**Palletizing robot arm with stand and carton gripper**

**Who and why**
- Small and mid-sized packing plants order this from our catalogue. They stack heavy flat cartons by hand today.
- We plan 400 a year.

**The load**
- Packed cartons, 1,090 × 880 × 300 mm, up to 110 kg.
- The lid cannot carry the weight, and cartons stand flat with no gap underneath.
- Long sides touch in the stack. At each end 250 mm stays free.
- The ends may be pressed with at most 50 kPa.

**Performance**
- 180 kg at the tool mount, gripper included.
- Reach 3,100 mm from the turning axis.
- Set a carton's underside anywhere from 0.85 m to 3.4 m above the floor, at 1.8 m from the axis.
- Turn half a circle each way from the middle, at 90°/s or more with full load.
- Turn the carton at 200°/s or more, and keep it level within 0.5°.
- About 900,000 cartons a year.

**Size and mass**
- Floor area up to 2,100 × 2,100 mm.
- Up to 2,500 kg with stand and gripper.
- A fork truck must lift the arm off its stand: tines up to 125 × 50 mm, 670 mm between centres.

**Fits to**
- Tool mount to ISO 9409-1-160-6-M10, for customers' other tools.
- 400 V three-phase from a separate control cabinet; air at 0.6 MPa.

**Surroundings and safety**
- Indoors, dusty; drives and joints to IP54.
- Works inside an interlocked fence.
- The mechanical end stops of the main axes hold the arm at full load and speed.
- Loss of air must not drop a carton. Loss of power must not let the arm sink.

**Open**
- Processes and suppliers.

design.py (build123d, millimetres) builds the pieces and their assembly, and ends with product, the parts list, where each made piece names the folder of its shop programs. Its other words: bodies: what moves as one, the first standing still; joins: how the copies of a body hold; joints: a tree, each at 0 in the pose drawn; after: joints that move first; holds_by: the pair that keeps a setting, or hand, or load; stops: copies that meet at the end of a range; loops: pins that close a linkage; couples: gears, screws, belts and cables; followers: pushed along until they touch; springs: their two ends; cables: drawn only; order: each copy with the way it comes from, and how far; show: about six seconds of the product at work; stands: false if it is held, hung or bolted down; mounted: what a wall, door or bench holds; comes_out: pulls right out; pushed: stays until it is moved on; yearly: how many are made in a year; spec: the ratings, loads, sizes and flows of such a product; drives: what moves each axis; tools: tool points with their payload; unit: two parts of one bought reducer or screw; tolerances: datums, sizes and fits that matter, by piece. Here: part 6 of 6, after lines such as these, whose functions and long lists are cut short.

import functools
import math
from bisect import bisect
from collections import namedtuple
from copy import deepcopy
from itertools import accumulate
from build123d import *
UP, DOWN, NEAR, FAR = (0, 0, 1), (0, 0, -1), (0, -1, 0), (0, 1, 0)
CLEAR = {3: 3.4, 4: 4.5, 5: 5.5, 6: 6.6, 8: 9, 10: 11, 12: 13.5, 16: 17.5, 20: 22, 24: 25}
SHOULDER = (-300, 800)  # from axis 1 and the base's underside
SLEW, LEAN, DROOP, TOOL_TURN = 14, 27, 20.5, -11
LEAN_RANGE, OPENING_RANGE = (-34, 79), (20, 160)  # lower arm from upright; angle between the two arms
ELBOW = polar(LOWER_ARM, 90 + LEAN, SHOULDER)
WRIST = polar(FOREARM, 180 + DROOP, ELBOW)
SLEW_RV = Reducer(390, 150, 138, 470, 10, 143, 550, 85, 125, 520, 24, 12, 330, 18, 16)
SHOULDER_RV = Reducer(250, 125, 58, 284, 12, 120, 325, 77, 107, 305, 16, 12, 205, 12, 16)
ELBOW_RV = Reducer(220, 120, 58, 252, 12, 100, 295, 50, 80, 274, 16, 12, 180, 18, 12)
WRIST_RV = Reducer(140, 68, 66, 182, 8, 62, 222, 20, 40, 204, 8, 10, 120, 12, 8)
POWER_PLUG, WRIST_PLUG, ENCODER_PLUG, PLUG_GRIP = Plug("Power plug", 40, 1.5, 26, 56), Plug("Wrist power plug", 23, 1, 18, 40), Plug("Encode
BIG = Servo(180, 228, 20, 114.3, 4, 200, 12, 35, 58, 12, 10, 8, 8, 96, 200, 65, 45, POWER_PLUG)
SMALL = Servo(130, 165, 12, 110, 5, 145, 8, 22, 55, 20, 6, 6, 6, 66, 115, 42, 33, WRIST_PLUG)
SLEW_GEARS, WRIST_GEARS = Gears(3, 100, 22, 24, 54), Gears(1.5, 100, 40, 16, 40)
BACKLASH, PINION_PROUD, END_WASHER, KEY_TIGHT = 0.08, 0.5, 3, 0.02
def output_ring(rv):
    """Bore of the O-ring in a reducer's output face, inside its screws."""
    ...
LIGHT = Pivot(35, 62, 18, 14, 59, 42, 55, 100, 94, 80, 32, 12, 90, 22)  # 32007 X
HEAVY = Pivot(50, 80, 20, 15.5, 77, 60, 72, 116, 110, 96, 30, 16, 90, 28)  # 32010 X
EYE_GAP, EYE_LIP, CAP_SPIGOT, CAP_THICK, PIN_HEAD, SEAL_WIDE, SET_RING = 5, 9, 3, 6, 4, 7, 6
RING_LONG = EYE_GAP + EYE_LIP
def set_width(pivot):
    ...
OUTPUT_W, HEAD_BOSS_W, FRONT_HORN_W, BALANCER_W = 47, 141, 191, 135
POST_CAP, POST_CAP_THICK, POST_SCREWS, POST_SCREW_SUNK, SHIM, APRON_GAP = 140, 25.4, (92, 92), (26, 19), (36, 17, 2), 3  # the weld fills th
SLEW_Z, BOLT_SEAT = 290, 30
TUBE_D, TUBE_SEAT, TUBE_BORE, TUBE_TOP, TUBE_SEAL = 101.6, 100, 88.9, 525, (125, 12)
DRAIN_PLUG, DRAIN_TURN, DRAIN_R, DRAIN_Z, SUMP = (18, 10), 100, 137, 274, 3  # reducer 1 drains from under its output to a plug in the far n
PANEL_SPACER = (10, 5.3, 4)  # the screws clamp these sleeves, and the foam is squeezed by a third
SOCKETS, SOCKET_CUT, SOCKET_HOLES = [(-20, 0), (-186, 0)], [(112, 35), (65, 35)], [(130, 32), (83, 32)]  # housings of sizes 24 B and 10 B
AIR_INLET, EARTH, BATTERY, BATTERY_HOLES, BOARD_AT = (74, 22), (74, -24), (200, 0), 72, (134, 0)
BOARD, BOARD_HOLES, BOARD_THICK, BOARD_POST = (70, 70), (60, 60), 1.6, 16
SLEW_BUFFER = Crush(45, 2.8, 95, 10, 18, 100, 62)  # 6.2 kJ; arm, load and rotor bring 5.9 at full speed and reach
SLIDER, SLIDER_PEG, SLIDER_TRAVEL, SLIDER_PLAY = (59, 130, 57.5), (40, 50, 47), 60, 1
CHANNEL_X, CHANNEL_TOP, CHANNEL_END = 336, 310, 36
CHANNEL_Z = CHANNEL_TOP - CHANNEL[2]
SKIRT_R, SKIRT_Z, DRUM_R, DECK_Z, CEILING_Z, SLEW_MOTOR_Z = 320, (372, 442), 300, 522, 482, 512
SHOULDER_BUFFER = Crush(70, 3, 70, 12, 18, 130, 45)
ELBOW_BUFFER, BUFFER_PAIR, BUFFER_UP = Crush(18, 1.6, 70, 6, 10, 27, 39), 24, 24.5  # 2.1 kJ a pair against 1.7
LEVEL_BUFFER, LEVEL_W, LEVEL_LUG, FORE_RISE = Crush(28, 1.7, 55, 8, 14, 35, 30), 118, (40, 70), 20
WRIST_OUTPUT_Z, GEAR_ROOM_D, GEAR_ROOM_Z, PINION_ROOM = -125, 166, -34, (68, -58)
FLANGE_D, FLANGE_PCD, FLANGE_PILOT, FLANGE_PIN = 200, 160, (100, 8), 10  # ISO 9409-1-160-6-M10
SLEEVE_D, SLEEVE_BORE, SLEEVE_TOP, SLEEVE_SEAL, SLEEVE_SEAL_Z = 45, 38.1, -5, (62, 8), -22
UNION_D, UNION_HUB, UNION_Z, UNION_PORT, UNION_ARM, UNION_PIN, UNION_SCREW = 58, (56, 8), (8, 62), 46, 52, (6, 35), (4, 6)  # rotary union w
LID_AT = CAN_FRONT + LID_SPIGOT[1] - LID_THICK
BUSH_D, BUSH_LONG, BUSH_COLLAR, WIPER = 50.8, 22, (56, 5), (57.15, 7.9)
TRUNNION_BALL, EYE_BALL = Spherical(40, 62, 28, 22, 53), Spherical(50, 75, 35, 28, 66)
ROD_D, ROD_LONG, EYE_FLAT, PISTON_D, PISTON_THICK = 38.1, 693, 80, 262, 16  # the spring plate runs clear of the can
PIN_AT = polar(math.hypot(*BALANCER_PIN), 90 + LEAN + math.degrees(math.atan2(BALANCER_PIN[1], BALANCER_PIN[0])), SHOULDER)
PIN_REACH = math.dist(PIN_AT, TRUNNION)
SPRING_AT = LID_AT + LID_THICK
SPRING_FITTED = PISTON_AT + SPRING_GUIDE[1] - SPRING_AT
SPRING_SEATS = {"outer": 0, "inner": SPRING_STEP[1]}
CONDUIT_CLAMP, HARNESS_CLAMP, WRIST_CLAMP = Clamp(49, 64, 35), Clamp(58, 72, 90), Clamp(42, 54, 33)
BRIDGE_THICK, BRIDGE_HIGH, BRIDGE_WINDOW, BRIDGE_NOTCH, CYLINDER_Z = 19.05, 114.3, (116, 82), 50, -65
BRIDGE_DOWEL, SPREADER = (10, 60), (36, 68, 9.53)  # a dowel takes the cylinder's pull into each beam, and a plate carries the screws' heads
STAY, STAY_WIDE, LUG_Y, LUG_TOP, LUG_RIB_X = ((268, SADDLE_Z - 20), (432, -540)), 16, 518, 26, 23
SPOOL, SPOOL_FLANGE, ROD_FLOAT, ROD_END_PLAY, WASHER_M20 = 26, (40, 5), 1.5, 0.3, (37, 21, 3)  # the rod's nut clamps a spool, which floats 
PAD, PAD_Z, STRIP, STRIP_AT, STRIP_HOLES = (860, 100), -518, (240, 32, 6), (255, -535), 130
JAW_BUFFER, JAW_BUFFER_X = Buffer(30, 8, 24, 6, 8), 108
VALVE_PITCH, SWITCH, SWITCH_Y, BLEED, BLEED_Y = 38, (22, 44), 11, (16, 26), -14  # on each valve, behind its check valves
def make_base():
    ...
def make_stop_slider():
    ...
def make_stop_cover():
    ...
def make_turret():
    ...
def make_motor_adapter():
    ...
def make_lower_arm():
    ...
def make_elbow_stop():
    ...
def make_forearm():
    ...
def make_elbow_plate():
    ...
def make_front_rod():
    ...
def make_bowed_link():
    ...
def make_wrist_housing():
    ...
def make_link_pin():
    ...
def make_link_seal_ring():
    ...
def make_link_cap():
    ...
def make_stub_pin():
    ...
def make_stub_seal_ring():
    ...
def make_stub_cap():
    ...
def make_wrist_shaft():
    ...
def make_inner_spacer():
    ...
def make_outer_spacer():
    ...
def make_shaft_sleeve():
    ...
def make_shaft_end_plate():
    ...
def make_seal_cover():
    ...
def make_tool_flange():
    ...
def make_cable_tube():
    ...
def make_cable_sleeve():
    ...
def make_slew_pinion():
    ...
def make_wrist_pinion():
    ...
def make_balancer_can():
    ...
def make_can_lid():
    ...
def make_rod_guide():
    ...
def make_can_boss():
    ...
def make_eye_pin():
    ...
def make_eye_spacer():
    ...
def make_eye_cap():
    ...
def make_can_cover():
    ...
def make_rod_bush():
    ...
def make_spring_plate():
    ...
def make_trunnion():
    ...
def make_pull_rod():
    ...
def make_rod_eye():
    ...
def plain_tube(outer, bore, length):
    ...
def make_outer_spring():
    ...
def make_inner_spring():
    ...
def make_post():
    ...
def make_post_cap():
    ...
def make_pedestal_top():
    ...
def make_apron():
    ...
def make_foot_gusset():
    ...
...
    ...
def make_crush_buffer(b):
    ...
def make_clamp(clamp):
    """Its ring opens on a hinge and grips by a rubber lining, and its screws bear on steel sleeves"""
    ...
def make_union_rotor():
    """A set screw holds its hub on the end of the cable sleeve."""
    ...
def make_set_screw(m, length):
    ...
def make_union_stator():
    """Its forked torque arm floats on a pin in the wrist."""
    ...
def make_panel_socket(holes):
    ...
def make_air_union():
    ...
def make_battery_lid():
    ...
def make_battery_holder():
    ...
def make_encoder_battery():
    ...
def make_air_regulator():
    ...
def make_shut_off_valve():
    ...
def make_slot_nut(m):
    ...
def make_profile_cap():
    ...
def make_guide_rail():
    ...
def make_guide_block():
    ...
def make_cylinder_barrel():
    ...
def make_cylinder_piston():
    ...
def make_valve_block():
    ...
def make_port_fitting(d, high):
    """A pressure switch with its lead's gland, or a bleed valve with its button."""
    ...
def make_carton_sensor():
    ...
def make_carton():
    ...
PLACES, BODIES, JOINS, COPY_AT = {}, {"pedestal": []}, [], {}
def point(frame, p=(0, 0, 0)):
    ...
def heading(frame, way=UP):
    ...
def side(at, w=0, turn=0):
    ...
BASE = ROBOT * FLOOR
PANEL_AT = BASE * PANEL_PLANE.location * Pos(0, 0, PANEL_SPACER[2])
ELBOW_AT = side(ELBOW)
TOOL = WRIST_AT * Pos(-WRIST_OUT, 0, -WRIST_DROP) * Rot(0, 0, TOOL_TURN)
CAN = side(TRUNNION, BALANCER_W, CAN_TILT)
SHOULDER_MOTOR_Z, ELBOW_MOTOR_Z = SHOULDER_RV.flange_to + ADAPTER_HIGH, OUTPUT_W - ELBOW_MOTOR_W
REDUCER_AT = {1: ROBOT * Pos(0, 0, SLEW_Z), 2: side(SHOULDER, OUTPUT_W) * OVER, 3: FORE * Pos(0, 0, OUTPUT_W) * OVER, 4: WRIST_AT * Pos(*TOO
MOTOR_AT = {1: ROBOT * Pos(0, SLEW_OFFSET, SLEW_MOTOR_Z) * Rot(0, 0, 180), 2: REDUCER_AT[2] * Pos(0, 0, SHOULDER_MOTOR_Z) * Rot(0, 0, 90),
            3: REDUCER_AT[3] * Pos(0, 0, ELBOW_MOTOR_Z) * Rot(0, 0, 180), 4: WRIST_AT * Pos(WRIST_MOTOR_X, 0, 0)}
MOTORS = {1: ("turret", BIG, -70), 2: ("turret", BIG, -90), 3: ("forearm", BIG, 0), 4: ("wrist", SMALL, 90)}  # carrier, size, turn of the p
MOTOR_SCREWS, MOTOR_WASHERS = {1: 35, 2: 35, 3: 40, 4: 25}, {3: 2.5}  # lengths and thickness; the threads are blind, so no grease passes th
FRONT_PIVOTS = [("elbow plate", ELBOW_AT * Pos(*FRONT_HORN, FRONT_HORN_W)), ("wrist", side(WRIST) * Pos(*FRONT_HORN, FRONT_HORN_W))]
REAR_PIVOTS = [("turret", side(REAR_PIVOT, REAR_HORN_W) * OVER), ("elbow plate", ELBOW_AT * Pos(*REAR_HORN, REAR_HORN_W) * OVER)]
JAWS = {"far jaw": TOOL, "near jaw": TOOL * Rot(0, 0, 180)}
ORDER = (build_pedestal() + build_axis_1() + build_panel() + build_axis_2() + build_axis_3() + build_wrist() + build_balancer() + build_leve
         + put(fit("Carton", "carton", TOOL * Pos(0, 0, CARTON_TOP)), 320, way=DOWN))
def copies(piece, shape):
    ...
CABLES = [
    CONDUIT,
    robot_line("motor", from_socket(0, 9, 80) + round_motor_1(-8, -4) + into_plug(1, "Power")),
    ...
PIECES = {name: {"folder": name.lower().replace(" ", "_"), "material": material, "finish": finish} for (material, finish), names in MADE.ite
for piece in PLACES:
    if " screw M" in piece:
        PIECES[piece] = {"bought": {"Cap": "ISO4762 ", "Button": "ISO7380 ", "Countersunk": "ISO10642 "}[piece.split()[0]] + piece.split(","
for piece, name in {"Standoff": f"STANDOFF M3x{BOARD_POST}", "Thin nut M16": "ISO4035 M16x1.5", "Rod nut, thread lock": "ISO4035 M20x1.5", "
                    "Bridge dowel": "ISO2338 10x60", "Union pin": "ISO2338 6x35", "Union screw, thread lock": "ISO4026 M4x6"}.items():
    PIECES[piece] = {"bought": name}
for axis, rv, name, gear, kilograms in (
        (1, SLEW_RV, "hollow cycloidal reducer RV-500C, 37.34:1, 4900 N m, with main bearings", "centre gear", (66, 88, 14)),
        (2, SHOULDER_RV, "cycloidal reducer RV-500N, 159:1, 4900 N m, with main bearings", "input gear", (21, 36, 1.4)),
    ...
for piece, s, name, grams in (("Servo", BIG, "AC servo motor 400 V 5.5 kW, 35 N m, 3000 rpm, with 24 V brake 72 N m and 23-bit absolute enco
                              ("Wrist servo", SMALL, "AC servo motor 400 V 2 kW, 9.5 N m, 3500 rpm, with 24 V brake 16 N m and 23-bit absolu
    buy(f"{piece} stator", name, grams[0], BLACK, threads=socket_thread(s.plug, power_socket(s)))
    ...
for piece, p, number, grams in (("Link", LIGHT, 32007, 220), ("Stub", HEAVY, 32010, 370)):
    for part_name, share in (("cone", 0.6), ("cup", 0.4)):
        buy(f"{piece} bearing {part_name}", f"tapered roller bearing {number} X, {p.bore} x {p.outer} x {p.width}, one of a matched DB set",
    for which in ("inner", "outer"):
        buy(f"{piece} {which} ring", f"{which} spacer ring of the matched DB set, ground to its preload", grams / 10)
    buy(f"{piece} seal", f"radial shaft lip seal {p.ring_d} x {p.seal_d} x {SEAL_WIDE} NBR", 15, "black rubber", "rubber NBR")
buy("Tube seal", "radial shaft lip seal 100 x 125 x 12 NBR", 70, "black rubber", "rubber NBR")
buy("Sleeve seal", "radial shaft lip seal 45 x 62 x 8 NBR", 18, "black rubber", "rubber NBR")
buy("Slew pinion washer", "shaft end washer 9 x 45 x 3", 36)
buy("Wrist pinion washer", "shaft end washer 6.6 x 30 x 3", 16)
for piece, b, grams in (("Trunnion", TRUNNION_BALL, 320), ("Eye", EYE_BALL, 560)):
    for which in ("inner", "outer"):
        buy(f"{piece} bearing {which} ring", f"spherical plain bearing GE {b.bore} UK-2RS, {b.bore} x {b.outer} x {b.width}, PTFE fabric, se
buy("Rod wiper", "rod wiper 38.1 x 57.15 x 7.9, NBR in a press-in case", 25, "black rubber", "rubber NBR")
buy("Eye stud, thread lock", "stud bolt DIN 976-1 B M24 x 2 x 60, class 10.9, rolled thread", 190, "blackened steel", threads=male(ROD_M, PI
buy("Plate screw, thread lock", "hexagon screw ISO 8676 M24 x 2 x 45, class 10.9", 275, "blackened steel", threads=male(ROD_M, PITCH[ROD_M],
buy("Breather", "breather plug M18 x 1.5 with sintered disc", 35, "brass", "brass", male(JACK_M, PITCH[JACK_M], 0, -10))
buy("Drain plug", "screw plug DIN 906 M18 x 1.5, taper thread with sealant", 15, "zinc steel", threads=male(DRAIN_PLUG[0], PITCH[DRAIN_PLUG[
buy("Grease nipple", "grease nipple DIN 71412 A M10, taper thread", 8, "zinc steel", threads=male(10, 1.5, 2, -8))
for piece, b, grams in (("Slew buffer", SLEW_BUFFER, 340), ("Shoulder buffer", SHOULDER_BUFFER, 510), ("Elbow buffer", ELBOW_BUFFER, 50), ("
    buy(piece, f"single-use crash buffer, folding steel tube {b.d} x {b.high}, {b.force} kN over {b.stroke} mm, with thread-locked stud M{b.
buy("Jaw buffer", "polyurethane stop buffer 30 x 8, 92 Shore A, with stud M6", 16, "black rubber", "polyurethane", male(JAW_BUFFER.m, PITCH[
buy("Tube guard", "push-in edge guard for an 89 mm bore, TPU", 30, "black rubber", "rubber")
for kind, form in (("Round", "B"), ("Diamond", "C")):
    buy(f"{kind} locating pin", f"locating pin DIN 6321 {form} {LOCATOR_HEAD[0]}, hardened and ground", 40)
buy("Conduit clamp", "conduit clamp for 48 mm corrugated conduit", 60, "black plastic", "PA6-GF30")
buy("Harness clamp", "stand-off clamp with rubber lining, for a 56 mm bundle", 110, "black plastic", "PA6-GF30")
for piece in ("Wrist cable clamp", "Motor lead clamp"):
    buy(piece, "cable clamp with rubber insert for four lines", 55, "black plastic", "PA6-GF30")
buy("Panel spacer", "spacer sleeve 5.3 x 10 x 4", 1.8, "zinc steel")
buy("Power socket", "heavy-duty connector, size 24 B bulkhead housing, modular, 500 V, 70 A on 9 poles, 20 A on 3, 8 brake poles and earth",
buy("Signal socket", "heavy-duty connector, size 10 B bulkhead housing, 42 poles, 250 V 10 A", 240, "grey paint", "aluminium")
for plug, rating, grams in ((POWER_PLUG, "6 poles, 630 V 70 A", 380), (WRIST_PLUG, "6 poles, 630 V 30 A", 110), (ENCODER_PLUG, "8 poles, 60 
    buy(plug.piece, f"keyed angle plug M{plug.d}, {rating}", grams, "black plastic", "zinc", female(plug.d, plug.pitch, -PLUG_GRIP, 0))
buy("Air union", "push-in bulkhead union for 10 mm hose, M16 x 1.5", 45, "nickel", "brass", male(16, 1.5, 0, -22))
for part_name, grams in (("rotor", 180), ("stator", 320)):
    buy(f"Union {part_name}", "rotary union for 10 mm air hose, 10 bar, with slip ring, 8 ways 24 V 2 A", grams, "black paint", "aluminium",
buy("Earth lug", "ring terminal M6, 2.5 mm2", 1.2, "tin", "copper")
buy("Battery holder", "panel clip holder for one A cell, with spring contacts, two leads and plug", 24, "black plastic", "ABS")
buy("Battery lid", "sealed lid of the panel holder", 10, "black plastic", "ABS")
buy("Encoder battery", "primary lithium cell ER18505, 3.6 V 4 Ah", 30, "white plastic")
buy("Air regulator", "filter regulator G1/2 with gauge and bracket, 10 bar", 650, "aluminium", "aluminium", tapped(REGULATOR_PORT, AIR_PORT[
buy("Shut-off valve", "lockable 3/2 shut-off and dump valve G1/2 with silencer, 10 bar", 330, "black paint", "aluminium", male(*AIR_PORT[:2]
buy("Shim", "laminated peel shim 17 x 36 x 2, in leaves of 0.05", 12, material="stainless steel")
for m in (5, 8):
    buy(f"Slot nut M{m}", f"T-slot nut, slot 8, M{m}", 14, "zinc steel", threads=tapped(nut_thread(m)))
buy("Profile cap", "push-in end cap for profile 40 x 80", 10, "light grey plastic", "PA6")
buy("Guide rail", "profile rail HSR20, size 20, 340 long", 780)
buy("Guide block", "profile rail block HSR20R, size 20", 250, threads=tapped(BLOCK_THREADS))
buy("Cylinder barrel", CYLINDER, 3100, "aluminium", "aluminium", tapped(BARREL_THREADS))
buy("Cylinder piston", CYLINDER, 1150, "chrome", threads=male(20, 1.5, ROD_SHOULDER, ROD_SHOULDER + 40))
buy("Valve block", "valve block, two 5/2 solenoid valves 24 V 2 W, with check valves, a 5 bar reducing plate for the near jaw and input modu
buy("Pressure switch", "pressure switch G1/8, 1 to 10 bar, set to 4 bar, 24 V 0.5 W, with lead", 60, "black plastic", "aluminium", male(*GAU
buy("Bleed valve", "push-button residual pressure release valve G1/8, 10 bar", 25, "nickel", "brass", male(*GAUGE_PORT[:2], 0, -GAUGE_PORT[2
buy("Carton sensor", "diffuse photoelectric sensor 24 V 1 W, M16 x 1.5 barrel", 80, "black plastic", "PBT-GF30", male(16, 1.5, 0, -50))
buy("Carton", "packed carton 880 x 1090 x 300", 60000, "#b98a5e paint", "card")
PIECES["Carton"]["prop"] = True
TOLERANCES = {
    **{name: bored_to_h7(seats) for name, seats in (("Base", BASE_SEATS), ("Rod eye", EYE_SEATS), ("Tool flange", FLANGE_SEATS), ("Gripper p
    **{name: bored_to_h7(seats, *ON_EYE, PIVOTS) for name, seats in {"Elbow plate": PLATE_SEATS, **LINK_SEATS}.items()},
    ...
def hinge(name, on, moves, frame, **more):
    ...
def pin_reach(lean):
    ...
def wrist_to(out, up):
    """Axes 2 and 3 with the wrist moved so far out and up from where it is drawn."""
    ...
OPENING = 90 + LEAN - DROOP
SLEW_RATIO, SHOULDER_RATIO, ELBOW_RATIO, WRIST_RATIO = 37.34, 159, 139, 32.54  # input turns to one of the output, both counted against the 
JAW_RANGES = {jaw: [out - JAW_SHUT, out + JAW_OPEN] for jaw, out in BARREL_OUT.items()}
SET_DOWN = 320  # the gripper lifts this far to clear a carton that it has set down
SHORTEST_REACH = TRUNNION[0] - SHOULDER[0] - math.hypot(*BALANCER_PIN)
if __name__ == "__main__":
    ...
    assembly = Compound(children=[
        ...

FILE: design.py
        *copies("Post", make_post()),  # Post
        *copies("Post cap", make_post_cap()),  # Post cap
        *copies("Shim", plain_tube(*SHIM)),  # Shim
        *copies("Apron", make_apron()),  # Apron
        *copies("Foot gusset", make_foot_gusset()),  # Foot gusset
        *copies("Pedestal top", make_pedestal_top()),  # Pedestal top
        *copies("Round locating pin", make_locating_pin()),  # Round locating pin
        *copies("Diamond locating pin", make_locating_pin(diamond=True)),  # Diamond locating pin
        *copies("Air regulator", make_air_regulator()),  # Air regulator
        *copies("Shut-off valve", make_shut_off_valve()),  # Shut-off valve
        *copies("Drain plug", make_set_screw(*DRAIN_PLUG)),  # Drain plug
        *copies("Base", make_base()),  # Base
        *copies("Turret", make_turret()),  # Turret
        *copies("Tube seal", make_lip_seal(TUBE_SEAT, *TUBE_SEAL)),  # Tube seal
        *copies("Reducer 1 case", make_reducer_case(SLEW_RV)),  # Reducer 1 case
        *copies("Reducer 1 output", make_reducer_output(SLEW_RV)),  # Reducer 1 output
        *copies("Reducer 1 centre gear", make_centre_gear(SLEW_RV, SLEW_GEARS, SLEW_MOTOR_Z - BIG.shaft - PINION_PROUD - SLEW_Z, TUBE_SEAT + 8)),  # Reducer 1 centre gear
        *copies("Reducer 1 O-ring", make_o_ring(SLEW_RV.case_d - 5)),  # Reducer 1 O-ring
        *copies("Reducer 1 output O-ring", make_o_ring(output_ring(SLEW_RV))),  # Reducer 1 output O-ring
        *copies("Cable tube", make_cable_tube()),  # Cable tube
        *copies("Tube guard", make_tube_guard()),  # Tube guard
        *copies("Stop slider", make_stop_slider()),  # Stop slider
        *copies("Slew buffer", make_crush_buffer(SLEW_BUFFER)),  # Slew buffer
        *copies("Stop cover", make_stop_cover()),  # Stop cover
        *copies("Harness hanger", make_harness_hanger()),  # Harness hanger
        *copies("Harness clamp", make_clamp(HARNESS_CLAMP)),  # Harness clamp
        *copies("Earth lug", plain_tube(12, 6.4, 1.6)),  # Earth lug
        *copies("Washer M20", plain_tube(*WASHER_M20)),  # Washer M20
        *copies("Servo rotor", make_servo_rotor(BIG)),  # Servo rotor
        *copies("Servo stator", make_servo_stator(BIG)),  # Servo stator
        *copies("Servo brake", make_servo_brake(BIG)),  # Servo brake
        *copies("Servo encoder", make_servo_encoder(BIG)),  # Servo encoder
        *copies("Servo O-ring", make_o_ring(face_ring(BIG))),  # Servo O-ring
        *copies("Servo key", make_servo_key(BIG)),  # Servo key
        *copies("Slew pinion", make_slew_pinion()),  # Slew pinion
        *copies("Slew pinion washer", plain_tube(45, CLEAR[8], END_WASHER)),  # Slew pinion washer
        *copies("Grease nipple", make_grease_nipple()),  # Grease nipple
        *copies("Connector panel", make_connector_panel()),  # Connector panel
        *copies("Battery holder", make_battery_holder()),  # Battery holder
        *copies("Standoff", plain_tube(4.2, 3, BOARD_POST)),  # Standoff
        *copies("Power socket", make_panel_socket(SOCKET_HOLES[0])),  # Power socket
        *copies("Signal socket", make_panel_socket(SOCKET_HOLES[1])),  # Signal socket
        *copies("Air union", make_air_union()),  # Air union
        *copies("Thin nut M16", make_thin_nut(16)),  # Thin nut M16
        *copies("Encoder battery", make_encoder_battery()),  # Encoder battery
        *copies("Battery lid", make_battery_lid()),  # Battery lid
        *copies("Battery board", make_battery_board()),  # Battery board
        *copies("Panel gasket", make_panel_gasket()),  # Panel gasket
        *copies("Panel spacer", plain_tube(*PANEL_SPACER)),  # Panel spacer
        *copies("Reducer 2 case", make_reducer_case(SHOULDER_RV)),  # Reducer 2 case
        *copies("Reducer 2 output", make_reducer_output(SHOULDER_RV)),  # Reducer 2 output
        *copies("Reducer 2 input gear", make_input_gear(SHOULDER_RV, SHOULDER_MOTOR_Z)),  # Reducer 2 input gear
        *copies("Reducer 2 O-ring", make_o_ring(SHOULDER_RV.case_d - 5)),  # Reducer 2 O-ring
        *copies("Reducer 2 output O-ring", make_o_ring(output_ring(SHOULDER_RV))),  # Reducer 2 output O-ring
        *copies("Motor adapter", make_motor_adapter()),  # Motor adapter
        *copies("Shoulder buffer", make_crush_buffer(SHOULDER_BUFFER)),  # Shoulder buffer
        *copies("Lower arm", make_lower_arm()),  # Lower arm
        *copies("Arm cover", make_arm_cover()),  # Arm cover
        *copies("Forearm", make_forearm()),  # Forearm
        *copies("Seal cover", make_seal_cover()),  # Seal cover
        *copies("Stub bearing cup", make_bearing_cup(HEAVY)),  # Stub bearing cup
        *copies("Stub bearing cone", make_bearing_cone(HEAVY)),  # Stub bearing cone
        *copies("Stub inner ring", make_inner_set_ring(HEAVY)),  # Stub inner ring
        *copies("Stub outer ring", make_outer_set_ring(HEAVY)),  # Stub outer ring
        *copies("Reducer 3 case", make_reducer_case(ELBOW_RV)),  # Reducer 3 case
        *copies("Reducer 3 output", make_reducer_output(ELBOW_RV)),  # Reducer 3 output
        *copies("Reducer 3 input gear", make_input_gear(ELBOW_RV, ELBOW_MOTOR_Z)),  # Reducer 3 input gear
        *copies("Reducer 3 O-ring", make_o_ring(ELBOW_RV.case_d - 5)),  # Reducer 3 O-ring
        *copies("Reducer 3 output O-ring", make_o_ring(output_ring(ELBOW_RV))),  # Reducer 3 output O-ring
        *copies("Washer M12", plain_tube(24, 13, MOTOR_WASHERS[3])),  # Washer M12
        *copies("Elbow buffer", make_crush_buffer(ELBOW_BUFFER)),  # Elbow buffer
        *copies("Elbow stop", make_elbow_stop()),  # Elbow stop
        *copies("Levelling buffer", make_crush_buffer(LEVEL_BUFFER)),  # Levelling buffer
        *copies("Cable grommet", make_cable_grommet()),  # Cable grommet
        *copies("Forearm plug", make_forearm_plug()),  # Forearm plug
        *copies("Stub seal", make_lip_seal(HEAVY.ring_d, HEAVY.seal_d, SEAL_WIDE)),  # Stub seal

        *copies("Outer spacer", make_outer_spacer()),  # Outer spacer
        *copies("Inner spacer", make_inner_spacer()),  # Inner spacer
        *copies("Wrist housing", make_wrist_housing()),  # Wrist housing
        *copies("Tool flange", make_tool_flange()),  # Tool flange
        *copies("Cable sleeve", make_cable_sleeve()),  # Cable sleeve
        *copies("Flange dowel", make_dowel(FLANGE_PIN, 24)),  # Flange dowel
        *copies("Sleeve seal", make_lip_seal(SLEEVE_D, *SLEEVE_SEAL)),  # Sleeve seal
        *copies("Union rotor", make_union_rotor()),  # Union rotor
        *copies("Union stator", make_union_stator()),  # Union stator
        *copies("Union pin", make_dowel(*UNION_PIN)),  # Union pin
        *copies("Union screw, thread lock", make_set_screw(*UNION_SCREW)),  # Union screw, thread lock
        *copies("Reducer 4 case", make_reducer_case(WRIST_RV)),  # Reducer 4 case
        *copies("Reducer 4 output", make_reducer_output(WRIST_RV)),  # Reducer 4 output
        *copies("Reducer 4 centre gear", make_centre_gear(WRIST_RV, WRIST_GEARS, -SMALL.shaft - PINION_PROUD - WRIST_OUTPUT_Z, SLEEVE_D + 3)),  # Reducer 4 centre gear
        *copies("Reducer 4 O-ring", make_o_ring(WRIST_RV.case_d - 5)),  # Reducer 4 O-ring
        *copies("Reducer 4 output O-ring", make_o_ring(output_ring(WRIST_RV))),  # Reducer 4 output O-ring
        *copies("Wrist servo rotor", make_servo_rotor(SMALL)),  # Wrist servo rotor
        *copies("Wrist servo stator", make_servo_stator(SMALL)),  # Wrist servo stator
        *copies("Wrist servo brake", make_servo_brake(SMALL)),  # Wrist servo brake
        *copies("Wrist servo encoder", make_servo_encoder(SMALL)),  # Wrist servo encoder
        *copies("Wrist servo O-ring", make_o_ring(face_ring(SMALL))),  # Wrist servo O-ring
        *copies("Wrist servo key", make_servo_key(SMALL)),  # Wrist servo key
        *copies("Wrist pinion", make_wrist_pinion()),  # Wrist pinion
        *copies("Wrist pinion washer", plain_tube(30, CLEAR[6], END_WASHER)),  # Wrist pinion washer
        *copies("Wrist shaft", make_wrist_shaft()),  # Wrist shaft
        *copies("Shaft sleeve", make_shaft_sleeve()),  # Shaft sleeve
        *copies("Shaft end plate", make_shaft_end_plate()),  # Shaft end plate
        *copies("Stub cap", make_stub_cap()),  # Stub cap
        *copies("Balancer can", make_balancer_can()),  # Balancer can
        *copies("Can lid", make_can_lid()),  # Can lid
        *copies("Can boss", make_can_boss()),  # Can boss
        *copies("Rod bush", make_rod_bush()),  # Rod bush
        *copies("Rod guide", make_rod_guide()),  # Rod guide
        *copies("Rod wiper", make_lip_seal(ROD_D, *WIPER)),  # Rod wiper
        *copies("Trunnion bearing outer ring", make_spherical_outer(TRUNNION_BALL)),  # Trunnion bearing outer ring
        *copies("Trunnion bearing inner ring", make_spherical_inner(TRUNNION_BALL)),  # Trunnion bearing inner ring
        *copies("Eye bearing outer ring", make_spherical_outer(EYE_BALL)),  # Eye bearing outer ring
        *copies("Eye bearing inner ring", make_spherical_inner(EYE_BALL)),  # Eye bearing inner ring
        *copies("Eye spacer", make_eye_spacer()),  # Eye spacer
        *copies("Eye pin", make_eye_pin()),  # Eye pin
        *copies("Pull rod", make_pull_rod()),  # Pull rod
        *copies("Spring plate", make_spring_plate()),  # Spring plate
        *copies("Eye stud, thread lock", make_eye_stud()),  # Eye stud, thread lock
        *copies("Plate screw, thread lock", make_plate_screw()),  # Plate screw, thread lock
        *copies("Rod eye", make_rod_eye()),  # Rod eye
        *copies("Stub seal ring", make_stub_seal_ring()),  # Stub seal ring
        *copies("Outer spring", make_outer_spring()),  # Outer spring
        *copies("Inner spring", make_inner_spring()),  # Inner spring
        *copies("Can cover", make_can_cover()),  # Can cover
        *copies("Breather", make_breather()),  # Breather
        *copies("Trunnion", make_trunnion()),  # Trunnion
        *copies("Stub pin", make_stub_pin()),  # Stub pin
        *copies("Eye cap", make_eye_cap()),  # Eye cap
        *copies("Elbow plate", make_elbow_plate()),  # Elbow plate
        *copies("Bowed link", make_bowed_link()),  # Bowed link
        *copies("Link seal", make_lip_seal(LIGHT.ring_d, LIGHT.seal_d, SEAL_WIDE)),  # Link seal
        *copies("Link bearing cup", make_bearing_cup(LIGHT)),  # Link bearing cup
        *copies("Link bearing cone", make_bearing_cone(LIGHT)),  # Link bearing cone
        *copies("Link inner ring", make_inner_set_ring(LIGHT)),  # Link inner ring
        *copies("Link outer ring", make_outer_set_ring(LIGHT)),  # Link outer ring
        *copies("Link seal ring", make_link_seal_ring()),  # Link seal ring
        *copies("Link pin", make_link_pin()),  # Link pin
        *copies("Link cap", make_link_cap()),  # Link cap
        *copies("Front rod", make_front_rod()),  # Front rod
        *copies("Conduit bracket", make_conduit_bracket()),  # Conduit bracket
        *copies("Conduit clamp", make_clamp(CONDUIT_CLAMP)),  # Conduit clamp
        *copies("Wrist cable clamp", make_clamp(WRIST_CLAMP)),  # Wrist cable clamp
        *copies("Motor lead clamp", make_clamp(WRIST_CLAMP)),  # Motor lead clamp
        *copies("Power plug", make_angle_plug(POWER_PLUG)),  # Power plug
        *copies("Wrist power plug", make_angle_plug(WRIST_PLUG)),  # Wrist power plug
        *copies("Encoder plug", make_angle_plug(ENCODER_PLUG)),  # Encoder plug
        *copies("Gripper beam", make_gripper_beam()),  # Gripper beam
        *copies("Gripper plate", make_gripper_plate()),  # Gripper plate
        *copies("Slot nut M8", make_slot_nut(8)),  # Slot nut M8
        *copies("Slot nut M5", make_slot_nut(5)),  # Slot nut M5
        *copies("Guide rail", make_guide_rail()),  # Guide rail
        *copies("Guide block", make_guide_block()),  # Guide block
        *copies("Cylinder barrel", make_cylinder_barrel()),  # Cylinder barrel
        *copies("Cylinder piston", make_cylinder_piston()),  # Cylinder piston
        *copies("Cylinder bridge", make_cylinder_bridge()),  # Cylinder bridge
        *copies("Jaw saddle", make_jaw_saddle()),  # Jaw saddle
        *copies("Jaw plate", make_jaw_plate()),  # Jaw plate
        *copies("Jaw web", make_jaw_web()),  # Jaw web
        *copies("Jaw tie", make_jaw_tie()),  # Jaw tie
        *copies("Jaw stay", make_jaw_stay()),  # Jaw stay
        *copies("Jaw lug", make_jaw_lug()),  # Jaw lug
        *copies("Lug rib", make_lug_rib()),  # Lug rib
        *copies("Jaw yoke", make_jaw_yoke()),  # Jaw yoke
        *copies("Sensor plate", make_sensor_plate()),  # Sensor plate
        *copies("Carton sensor", make_carton_sensor()),  # Carton sensor
        *copies("Jaw pad", make_jaw_pad()),  # Jaw pad
        *copies("Rubbing strip", make_rubbing_strip()),  # Rubbing strip
        *copies("Centre block", make_centre_block()),  # Centre block
        *copies("Jaw buffer", make_stud_buffer(JAW_BUFFER)),  # Jaw buffer
        *copies("Rod nut, thread lock", make_thin_nut(20)),  # Rod nut, thread lock
        *copies("End bar", make_end_bar()),  # End bar
        *copies("Corner plate", make_corner_plate()),  # Corner plate
        *copies("Hole plate", make_hole_plate()),  # Hole plate
        *copies("Profile cap", make_profile_cap()),  # Profile cap
        *copies("Valve block", make_valve_block()),  # Valve block
        *copies("Pressure switch", make_port_fitting(*SWITCH)),  # Pressure switch
        *copies("Bleed valve", make_port_fitting(*BLEED)),  # Bleed valve
        *copies("Rod spool", make_rod_spool()),  # Rod spool
        *copies("Bridge dowel", make_dowel(*BRIDGE_DOWEL)),  # Bridge dowel
        *copies("Spreader plate", make_spreader_plate()),  # Spreader plate
        *copies("Centring ring", make_centring_ring()),  # Centring ring
        *copies("Carton", make_carton()),  # Carton
        *copies("Button screw M5x12, thread lock", make_button_screw(5, 12)),  # Button screw M5x12, thread lock
        *copies("Button screw M5x16", make_button_screw(5, 16)),  # Button screw M5x16
        *copies("Button screw M5x16, thread lock", make_button_screw(5, 16)),  # Button screw M5x16, thread lock
        *copies("Button screw M5x20, thread lock", make_button_screw(5, 20)),  # Button screw M5x20, thread lock
        *copies("Countersunk screw M5x20, thread lock", make_sunk_screw(5, 20)),  # Countersunk screw M5x20, thread lock
        *copies("Button screw M8x60", make_button_screw(8, 60)),  # Button screw M8x60
        *copies("Countersunk screw M10x35", make_sunk_screw(10, 35)),  # Countersunk screw M10x35
        *copies("Cap screw M3x6", make_cap_screw(3, 6)),  # Cap screw M3x6
        *copies("Cap screw M4x10", make_cap_screw(4, 10)),  # Cap screw M4x10
        *copies("Cap screw M4x12", make_cap_screw(4, 12)),  # Cap screw M4x12
        *copies("Cap screw M5x14, thread lock", make_cap_screw(5, 14)),  # Cap screw M5x14, thread lock
        *copies("Cap screw M5x16", make_cap_screw(5, 16)),  # Cap screw M5x16
        *copies("Cap screw M5x20", make_cap_screw(5, 20)),  # Cap screw M5x20
        *copies("Cap screw M6x8", make_cap_screw(6, 8)),  # Cap screw M6x8
        *copies("Cap screw M6x16", make_cap_screw(6, 16)),  # Cap screw M6x16
        *copies("Cap screw M6x16, thread lock", make_cap_screw(6, 16)),  # Cap screw M6x16, thread lock
        *copies("Cap screw M6x20", make_cap_screw(6, 20)),  # Cap screw M6x20
        *copies("Cap screw M6x20, thread lock", make_cap_screw(6, 20)),  # Cap screw M6x20, thread lock
        *copies("Cap screw M6x25, thread lock", make_cap_screw(6, 25)),  # Cap screw M6x25, thread lock
        *copies("Cap screw M8x20, thread lock", make_cap_screw(8, 20)),  # Cap screw M8x20, thread lock
        *copies("Cap screw M8x25", make_cap_screw(8, 25)),  # Cap screw M8x25
        *copies("Cap screw M8x30, thread lock", make_cap_screw(8, 30)),  # Cap screw M8x30, thread lock
        *copies("Cap screw M8x30", make_cap_screw(8, 30)),  # Cap screw M8x30
        *copies("Cap screw M8x70, thread lock", make_cap_screw(8, 70)),  # Cap screw M8x70, thread lock
        *copies("Cap screw M10x35", make_cap_screw(10, 35)),  # Cap screw M10x35
        *copies("Cap screw M12x30, thread lock", make_cap_screw(12, 30)),  # Cap screw M12x30, thread lock
        *copies("Cap screw M12x40, thread lock", make_cap_screw(12, 40)),  # Cap screw M12x40, thread lock
        *copies("Cap screw M12x35", make_cap_screw(12, 35)),  # Cap screw M12x35
        *copies("Cap screw M12x40", make_cap_screw(12, 40)),  # Cap screw M12x40
        *copies("Cap screw M12x50", make_cap_screw(12, 50)),  # Cap screw M12x50
        *copies("Cap screw M12x60", make_cap_screw(12, 60)),  # Cap screw M12x60
        *copies("Cap screw M12x80", make_cap_screw(12, 80)),  # Cap screw M12x80
        *copies("Cap screw M12x90, thread lock", make_cap_screw(12, 90)),  # Cap screw M12x90, thread lock
        *copies("Cap screw M16x45, thread lock", make_cap_screw(16, 45)),  # Cap screw M16x45, thread lock
        *copies("Cap screw M16x60", make_cap_screw(16, 60)),  # Cap screw M16x60
        *copies("Cap screw M16x90, thread lock", make_cap_screw(16, 90)),  # Cap screw M16x90, thread lock
        *copies("Cap screw M20x60", make_cap_screw(20, 60)),  # Cap screw M20x60
    ])

product = {
    "name": "Four-axis palletizing robot arm with carton gripper",
    "yearly": 400,
    "pieces": PIECES,
    "bodies": BODIES,
    "joins": JOINS,
    "joints": [
        # The ranges are the controller's; axes 1 to 3 have buffers beyond them, and axis 4 can turn on without harm.
        # It also keeps the forearm from 20 degrees above level to 120 below, with a buffer beyond the first, so that the front parallelogram never folds flat,
        # and the gripper clear of the arm and the pedestal; here each axis has its range alone
        hinge("axis 1", "pedestal", "turret", REDUCER_AT[1] * Pos(0, 0, SLEW_RV.length / 2), range=[-180 - SLEW, 180 - SLEW]),
        hinge("axis 2", "turret", "lower arm", side(SHOULDER), range=[a - LEAN for a in LEAN_RANGE], after={"axis 3": 32}),
        hinge("axis 3", "lower arm", "forearm", ELBOW_AT, range=[OPENING - a for a in reversed(OPENING_RANGE)], after={"axis 2": 23}),
        hinge("wrist pivot", "forearm", "wrist", side(WRIST)),
        hinge("axis 4", "wrist", "flange", REDUCER_AT[4] * Pos(0, 0, WRIST_RV.length / 2), range=[-360 - TOOL_TURN, 360 - TOOL_TURN]),
        hinge("plate pivot", "lower arm", "elbow plate", side(ELBOW, HEAD_BOSS_W + RING_LONG + set_width(HEAVY) / 2)),
        hinge("bowed link pivot", "turret", "bowed link", REAR_PIVOTS[0][1] * Pos(0, 0, RING_LONG + set_width(LIGHT) / 2)),
        hinge("front rod pivot", "elbow plate", "front rod", FRONT_PIVOTS[0][1] * Pos(0, 0, RING_LONG + set_width(LIGHT) / 2)),
        hinge("trunnion", "turret", "can", CAN),
        {"name": "slew stop", "type": "slide", "on": "pedestal", "moves": "stop slider", "at": point(BASE, (CHANNEL_X, 0, CHANNEL_Z + SLIDER[2] / 2)), "axis": heading(BASE, FAR), "range": [-SLIDER_TRAVEL, SLIDER_TRAVEL]},
        {"name": "balancer stroke", "type": "slide", "on": "can", "moves": "pull rod", "at": point(CAN, (LID_AT, 0, 0)), "axis": heading(CAN, (-1, 0, 0)),
         "range": [SHORTEST_REACH - PIN_REACH - 1, pin_reach(LEAN_RANGE[1]) - PIN_REACH + 1]},
        *[hinge(f"rotor {axis}", on, f"rotor {axis}", MOTOR_AT[axis]) for axis, (on, *_) in MOTORS.items()],
        hinge("centre gear 1", "turret", "centre gear 1", REDUCER_AT[1] * Pos(0, 0, SLEW_RV.length)),
        hinge("centre gear 4", "wrist", "centre gear 4", REDUCER_AT[4] * Pos(0, 0, WRIST_RV.length)),
        *[{"name": jaw, "type": "slide", "on": "flange", "moves": jaw, "at": point(at, (0, LUG_Y, CYLINDER_Z)), "axis": heading(at, FAR), "range": JAW_RANGES[jaw], "after": {"carton": SET_DOWN}} for jaw, at in JAWS.items()],
        {"name": "carton", "type": "slide", "on": "flange", "moves": "carton", "at": point(TOOL, (0, 0, PAD_Z)), "axis": list(DOWN), "range": [0, SET_DOWN], "comes_out": True, "holds_by": ["Jaw pad-1", "Carton-1"]},
    ],
    "loops": [
        {"between": ["bowed link", "elbow plate"], "at": point(REAR_PIVOTS[1][1], (0, 0, RING_LONG + set_width(LIGHT) / 2)), "axis": list(NEAR)},
        {"between": ["front rod", "wrist"], "at": point(FRONT_PIVOTS[1][1], (0, 0, RING_LONG + set_width(LIGHT) / 2)), "axis": list(NEAR)},
        {"between": ["pull rod", "lower arm"], "at": point(side(PIN_AT, BALANCER_W)), "axis": list(NEAR)},
    ],
    "stops": [{"joint": jaw, "at": end, "between": [f"Cylinder piston-{k}", f"Cylinder barrel-{k}"]} for k, jaw in enumerate(JAWS, 1) for end in JAW_RANGES[jaw]]
             + [{"joint": "slew stop", "at": way * SLIDER_TRAVEL, "between": [f"Slew buffer-{k}", "Base-1"]} for k, way in ((1, -1), (2, 1))],
    "followers": [{"joint": "slew stop", "between": ["Stop slider-1", "Turret-1"], "pushed": True}],
    "couples": [
        {"follows": "centre gear 1", "drive": "axis 1", "ratio": -SLEW_RATIO, "between": ["Reducer 1 centre gear-1", "Reducer 1 output-1"], "unit": True},
        {"follows": "rotor 1", "drive": "centre gear 1", "ratio": -SLEW_GEARS.wheel / SLEW_GEARS.pinion, "between": ["Slew pinion-1", "Reducer 1 centre gear-1"]},
        {"follows": "rotor 2", "drive": "axis 2", "ratio": -SHOULDER_RATIO, "between": ["Reducer 2 input gear-1", "Reducer 2 output-1"], "unit": True},
        {"follows": "rotor 3", "drive": "axis 3", "ratio": ELBOW_RATIO, "between": ["Reducer 3 input gear-1", "Reducer 3 output-1"], "unit": True},
        {"follows": "centre gear 4", "drive": "axis 4", "ratio": WRIST_RATIO, "between": ["Reducer 4 centre gear-1", "Reducer 4 output-1"], "unit": True},
        {"follows": "rotor 4", "drive": "centre gear 4", "ratio": -WRIST_GEARS.wheel / WRIST_GEARS.pinion, "between": ["Wrist pinion-1", "Reducer 4 centre gear-1"]},
    ],
    # The springs pull with 8.5 to 22.4 kN, and leave the drive of axis 2 under its rated torque in every pose at rest.
    "springs": [{"copy": f"{which.title()} spring-1", "from": ["can", point(CAN, (SPRING_AT + seat, 0, 0))], "to": ["pull rod", point(CAN, (SPRING_AT + SPRING_FITTED - seat, 0, 0))]} for which, seat in SPRING_SEATS.items()],
    "drives": [
        {"joint": "axis 1", "by": ["Servo stator-1", "Servo rotor-1"], "rated": 4600, "peak": 11400, "speed": 105, "brake": True},
        {"joint": "axis 2", "by": ["Servo stator-2", "Servo rotor-2"], "rated": 4700, "peak": 11700, "speed": 105, "brake": True},
        {"joint": "axis 3", "by": ["Servo stator-3", "Servo rotor-3"], "rated": 3700, "peak": 9300, "speed": 115, "brake": True},
        {"joint": "axis 4", "by": ["Wrist servo stator-1", "Wrist servo rotor-1"], "rated": 490, "peak": 1225, "speed": 240, "brake": True},
        {"joint": "far jaw", "by": ["Cylinder barrel-1", "Cylinder piston-1"], "rated": 3900, "peak": 4400, "speed": 200},
        {"joint": "near jaw", "by": ["Cylinder barrel-2", "Cylinder piston-2"], "rated": 3250, "peak": 3650, "speed": 200},
    ],
    # The flange is rated for 180 kg, of which this gripper takes 70. At a friction of 0.5 its pads hold three times the weight of a 110 kg carton.
    "tools": [{"on": "Tool flange-1", "at": point(TOOL), "payload_kg": 110}],
    "tolerances": TOLERANCES,
    "cables": CABLES,
    # The balancer is pinned with its rod jacked out; the harness is laid, and the grease filled, last
    "order": ORDER,
    "show": [
        {"move": wrist_to(-450, 450), "seconds": 0.9},
        {"move": {"axis 1": 100, "axis 4": -90}, "seconds": 1.3},
        {"move": wrist_to(250, -1100), "seconds": 1.2},
        {"move": {"far jaw": 45, "near jaw": 25}, "seconds": 0.4},
        {"move": {**wrist_to(250, SET_DOWN - 1100), "carton": SET_DOWN}, "seconds": 0.5},
        {"move": {**wrist_to(250, -1100), "carton": 0}, "seconds": 0.5},
        {"move": {"far jaw": 0, "near jaw": 0}, "seconds": 0.4},
        {"move": {"axis 1": 0, "axis 2": 0, "axis 3": 0, "axis 4": 0}, "seconds": 1.5},
    ],
    "stands": False,
    "mounted": [f"Foot plate-{k}" for k in (1, 2, 3, 4)],  # by sixteen M20 anchors, which belong to the floor
    # IP54 holds for drives, pivots and the panel's face; the base is open below, where the harness runs
    # The air goes on from the union by hoses to the valves and to both ends of each cylinder
    "spec": {"grams": 2050000, "volts": 400, "watts": 8500, "ip": 54, "mates": [["Tool flange-1", f"PCD {FLANGE_PCD}"]],
             "flows": [{"of": "air", "bar": 6, "in": point(PANEL_AT, (*AIR_INLET, 23)), "out": point(PANEL_AT, (*AIR_INLET, -17)), "bore": 7}]},
}
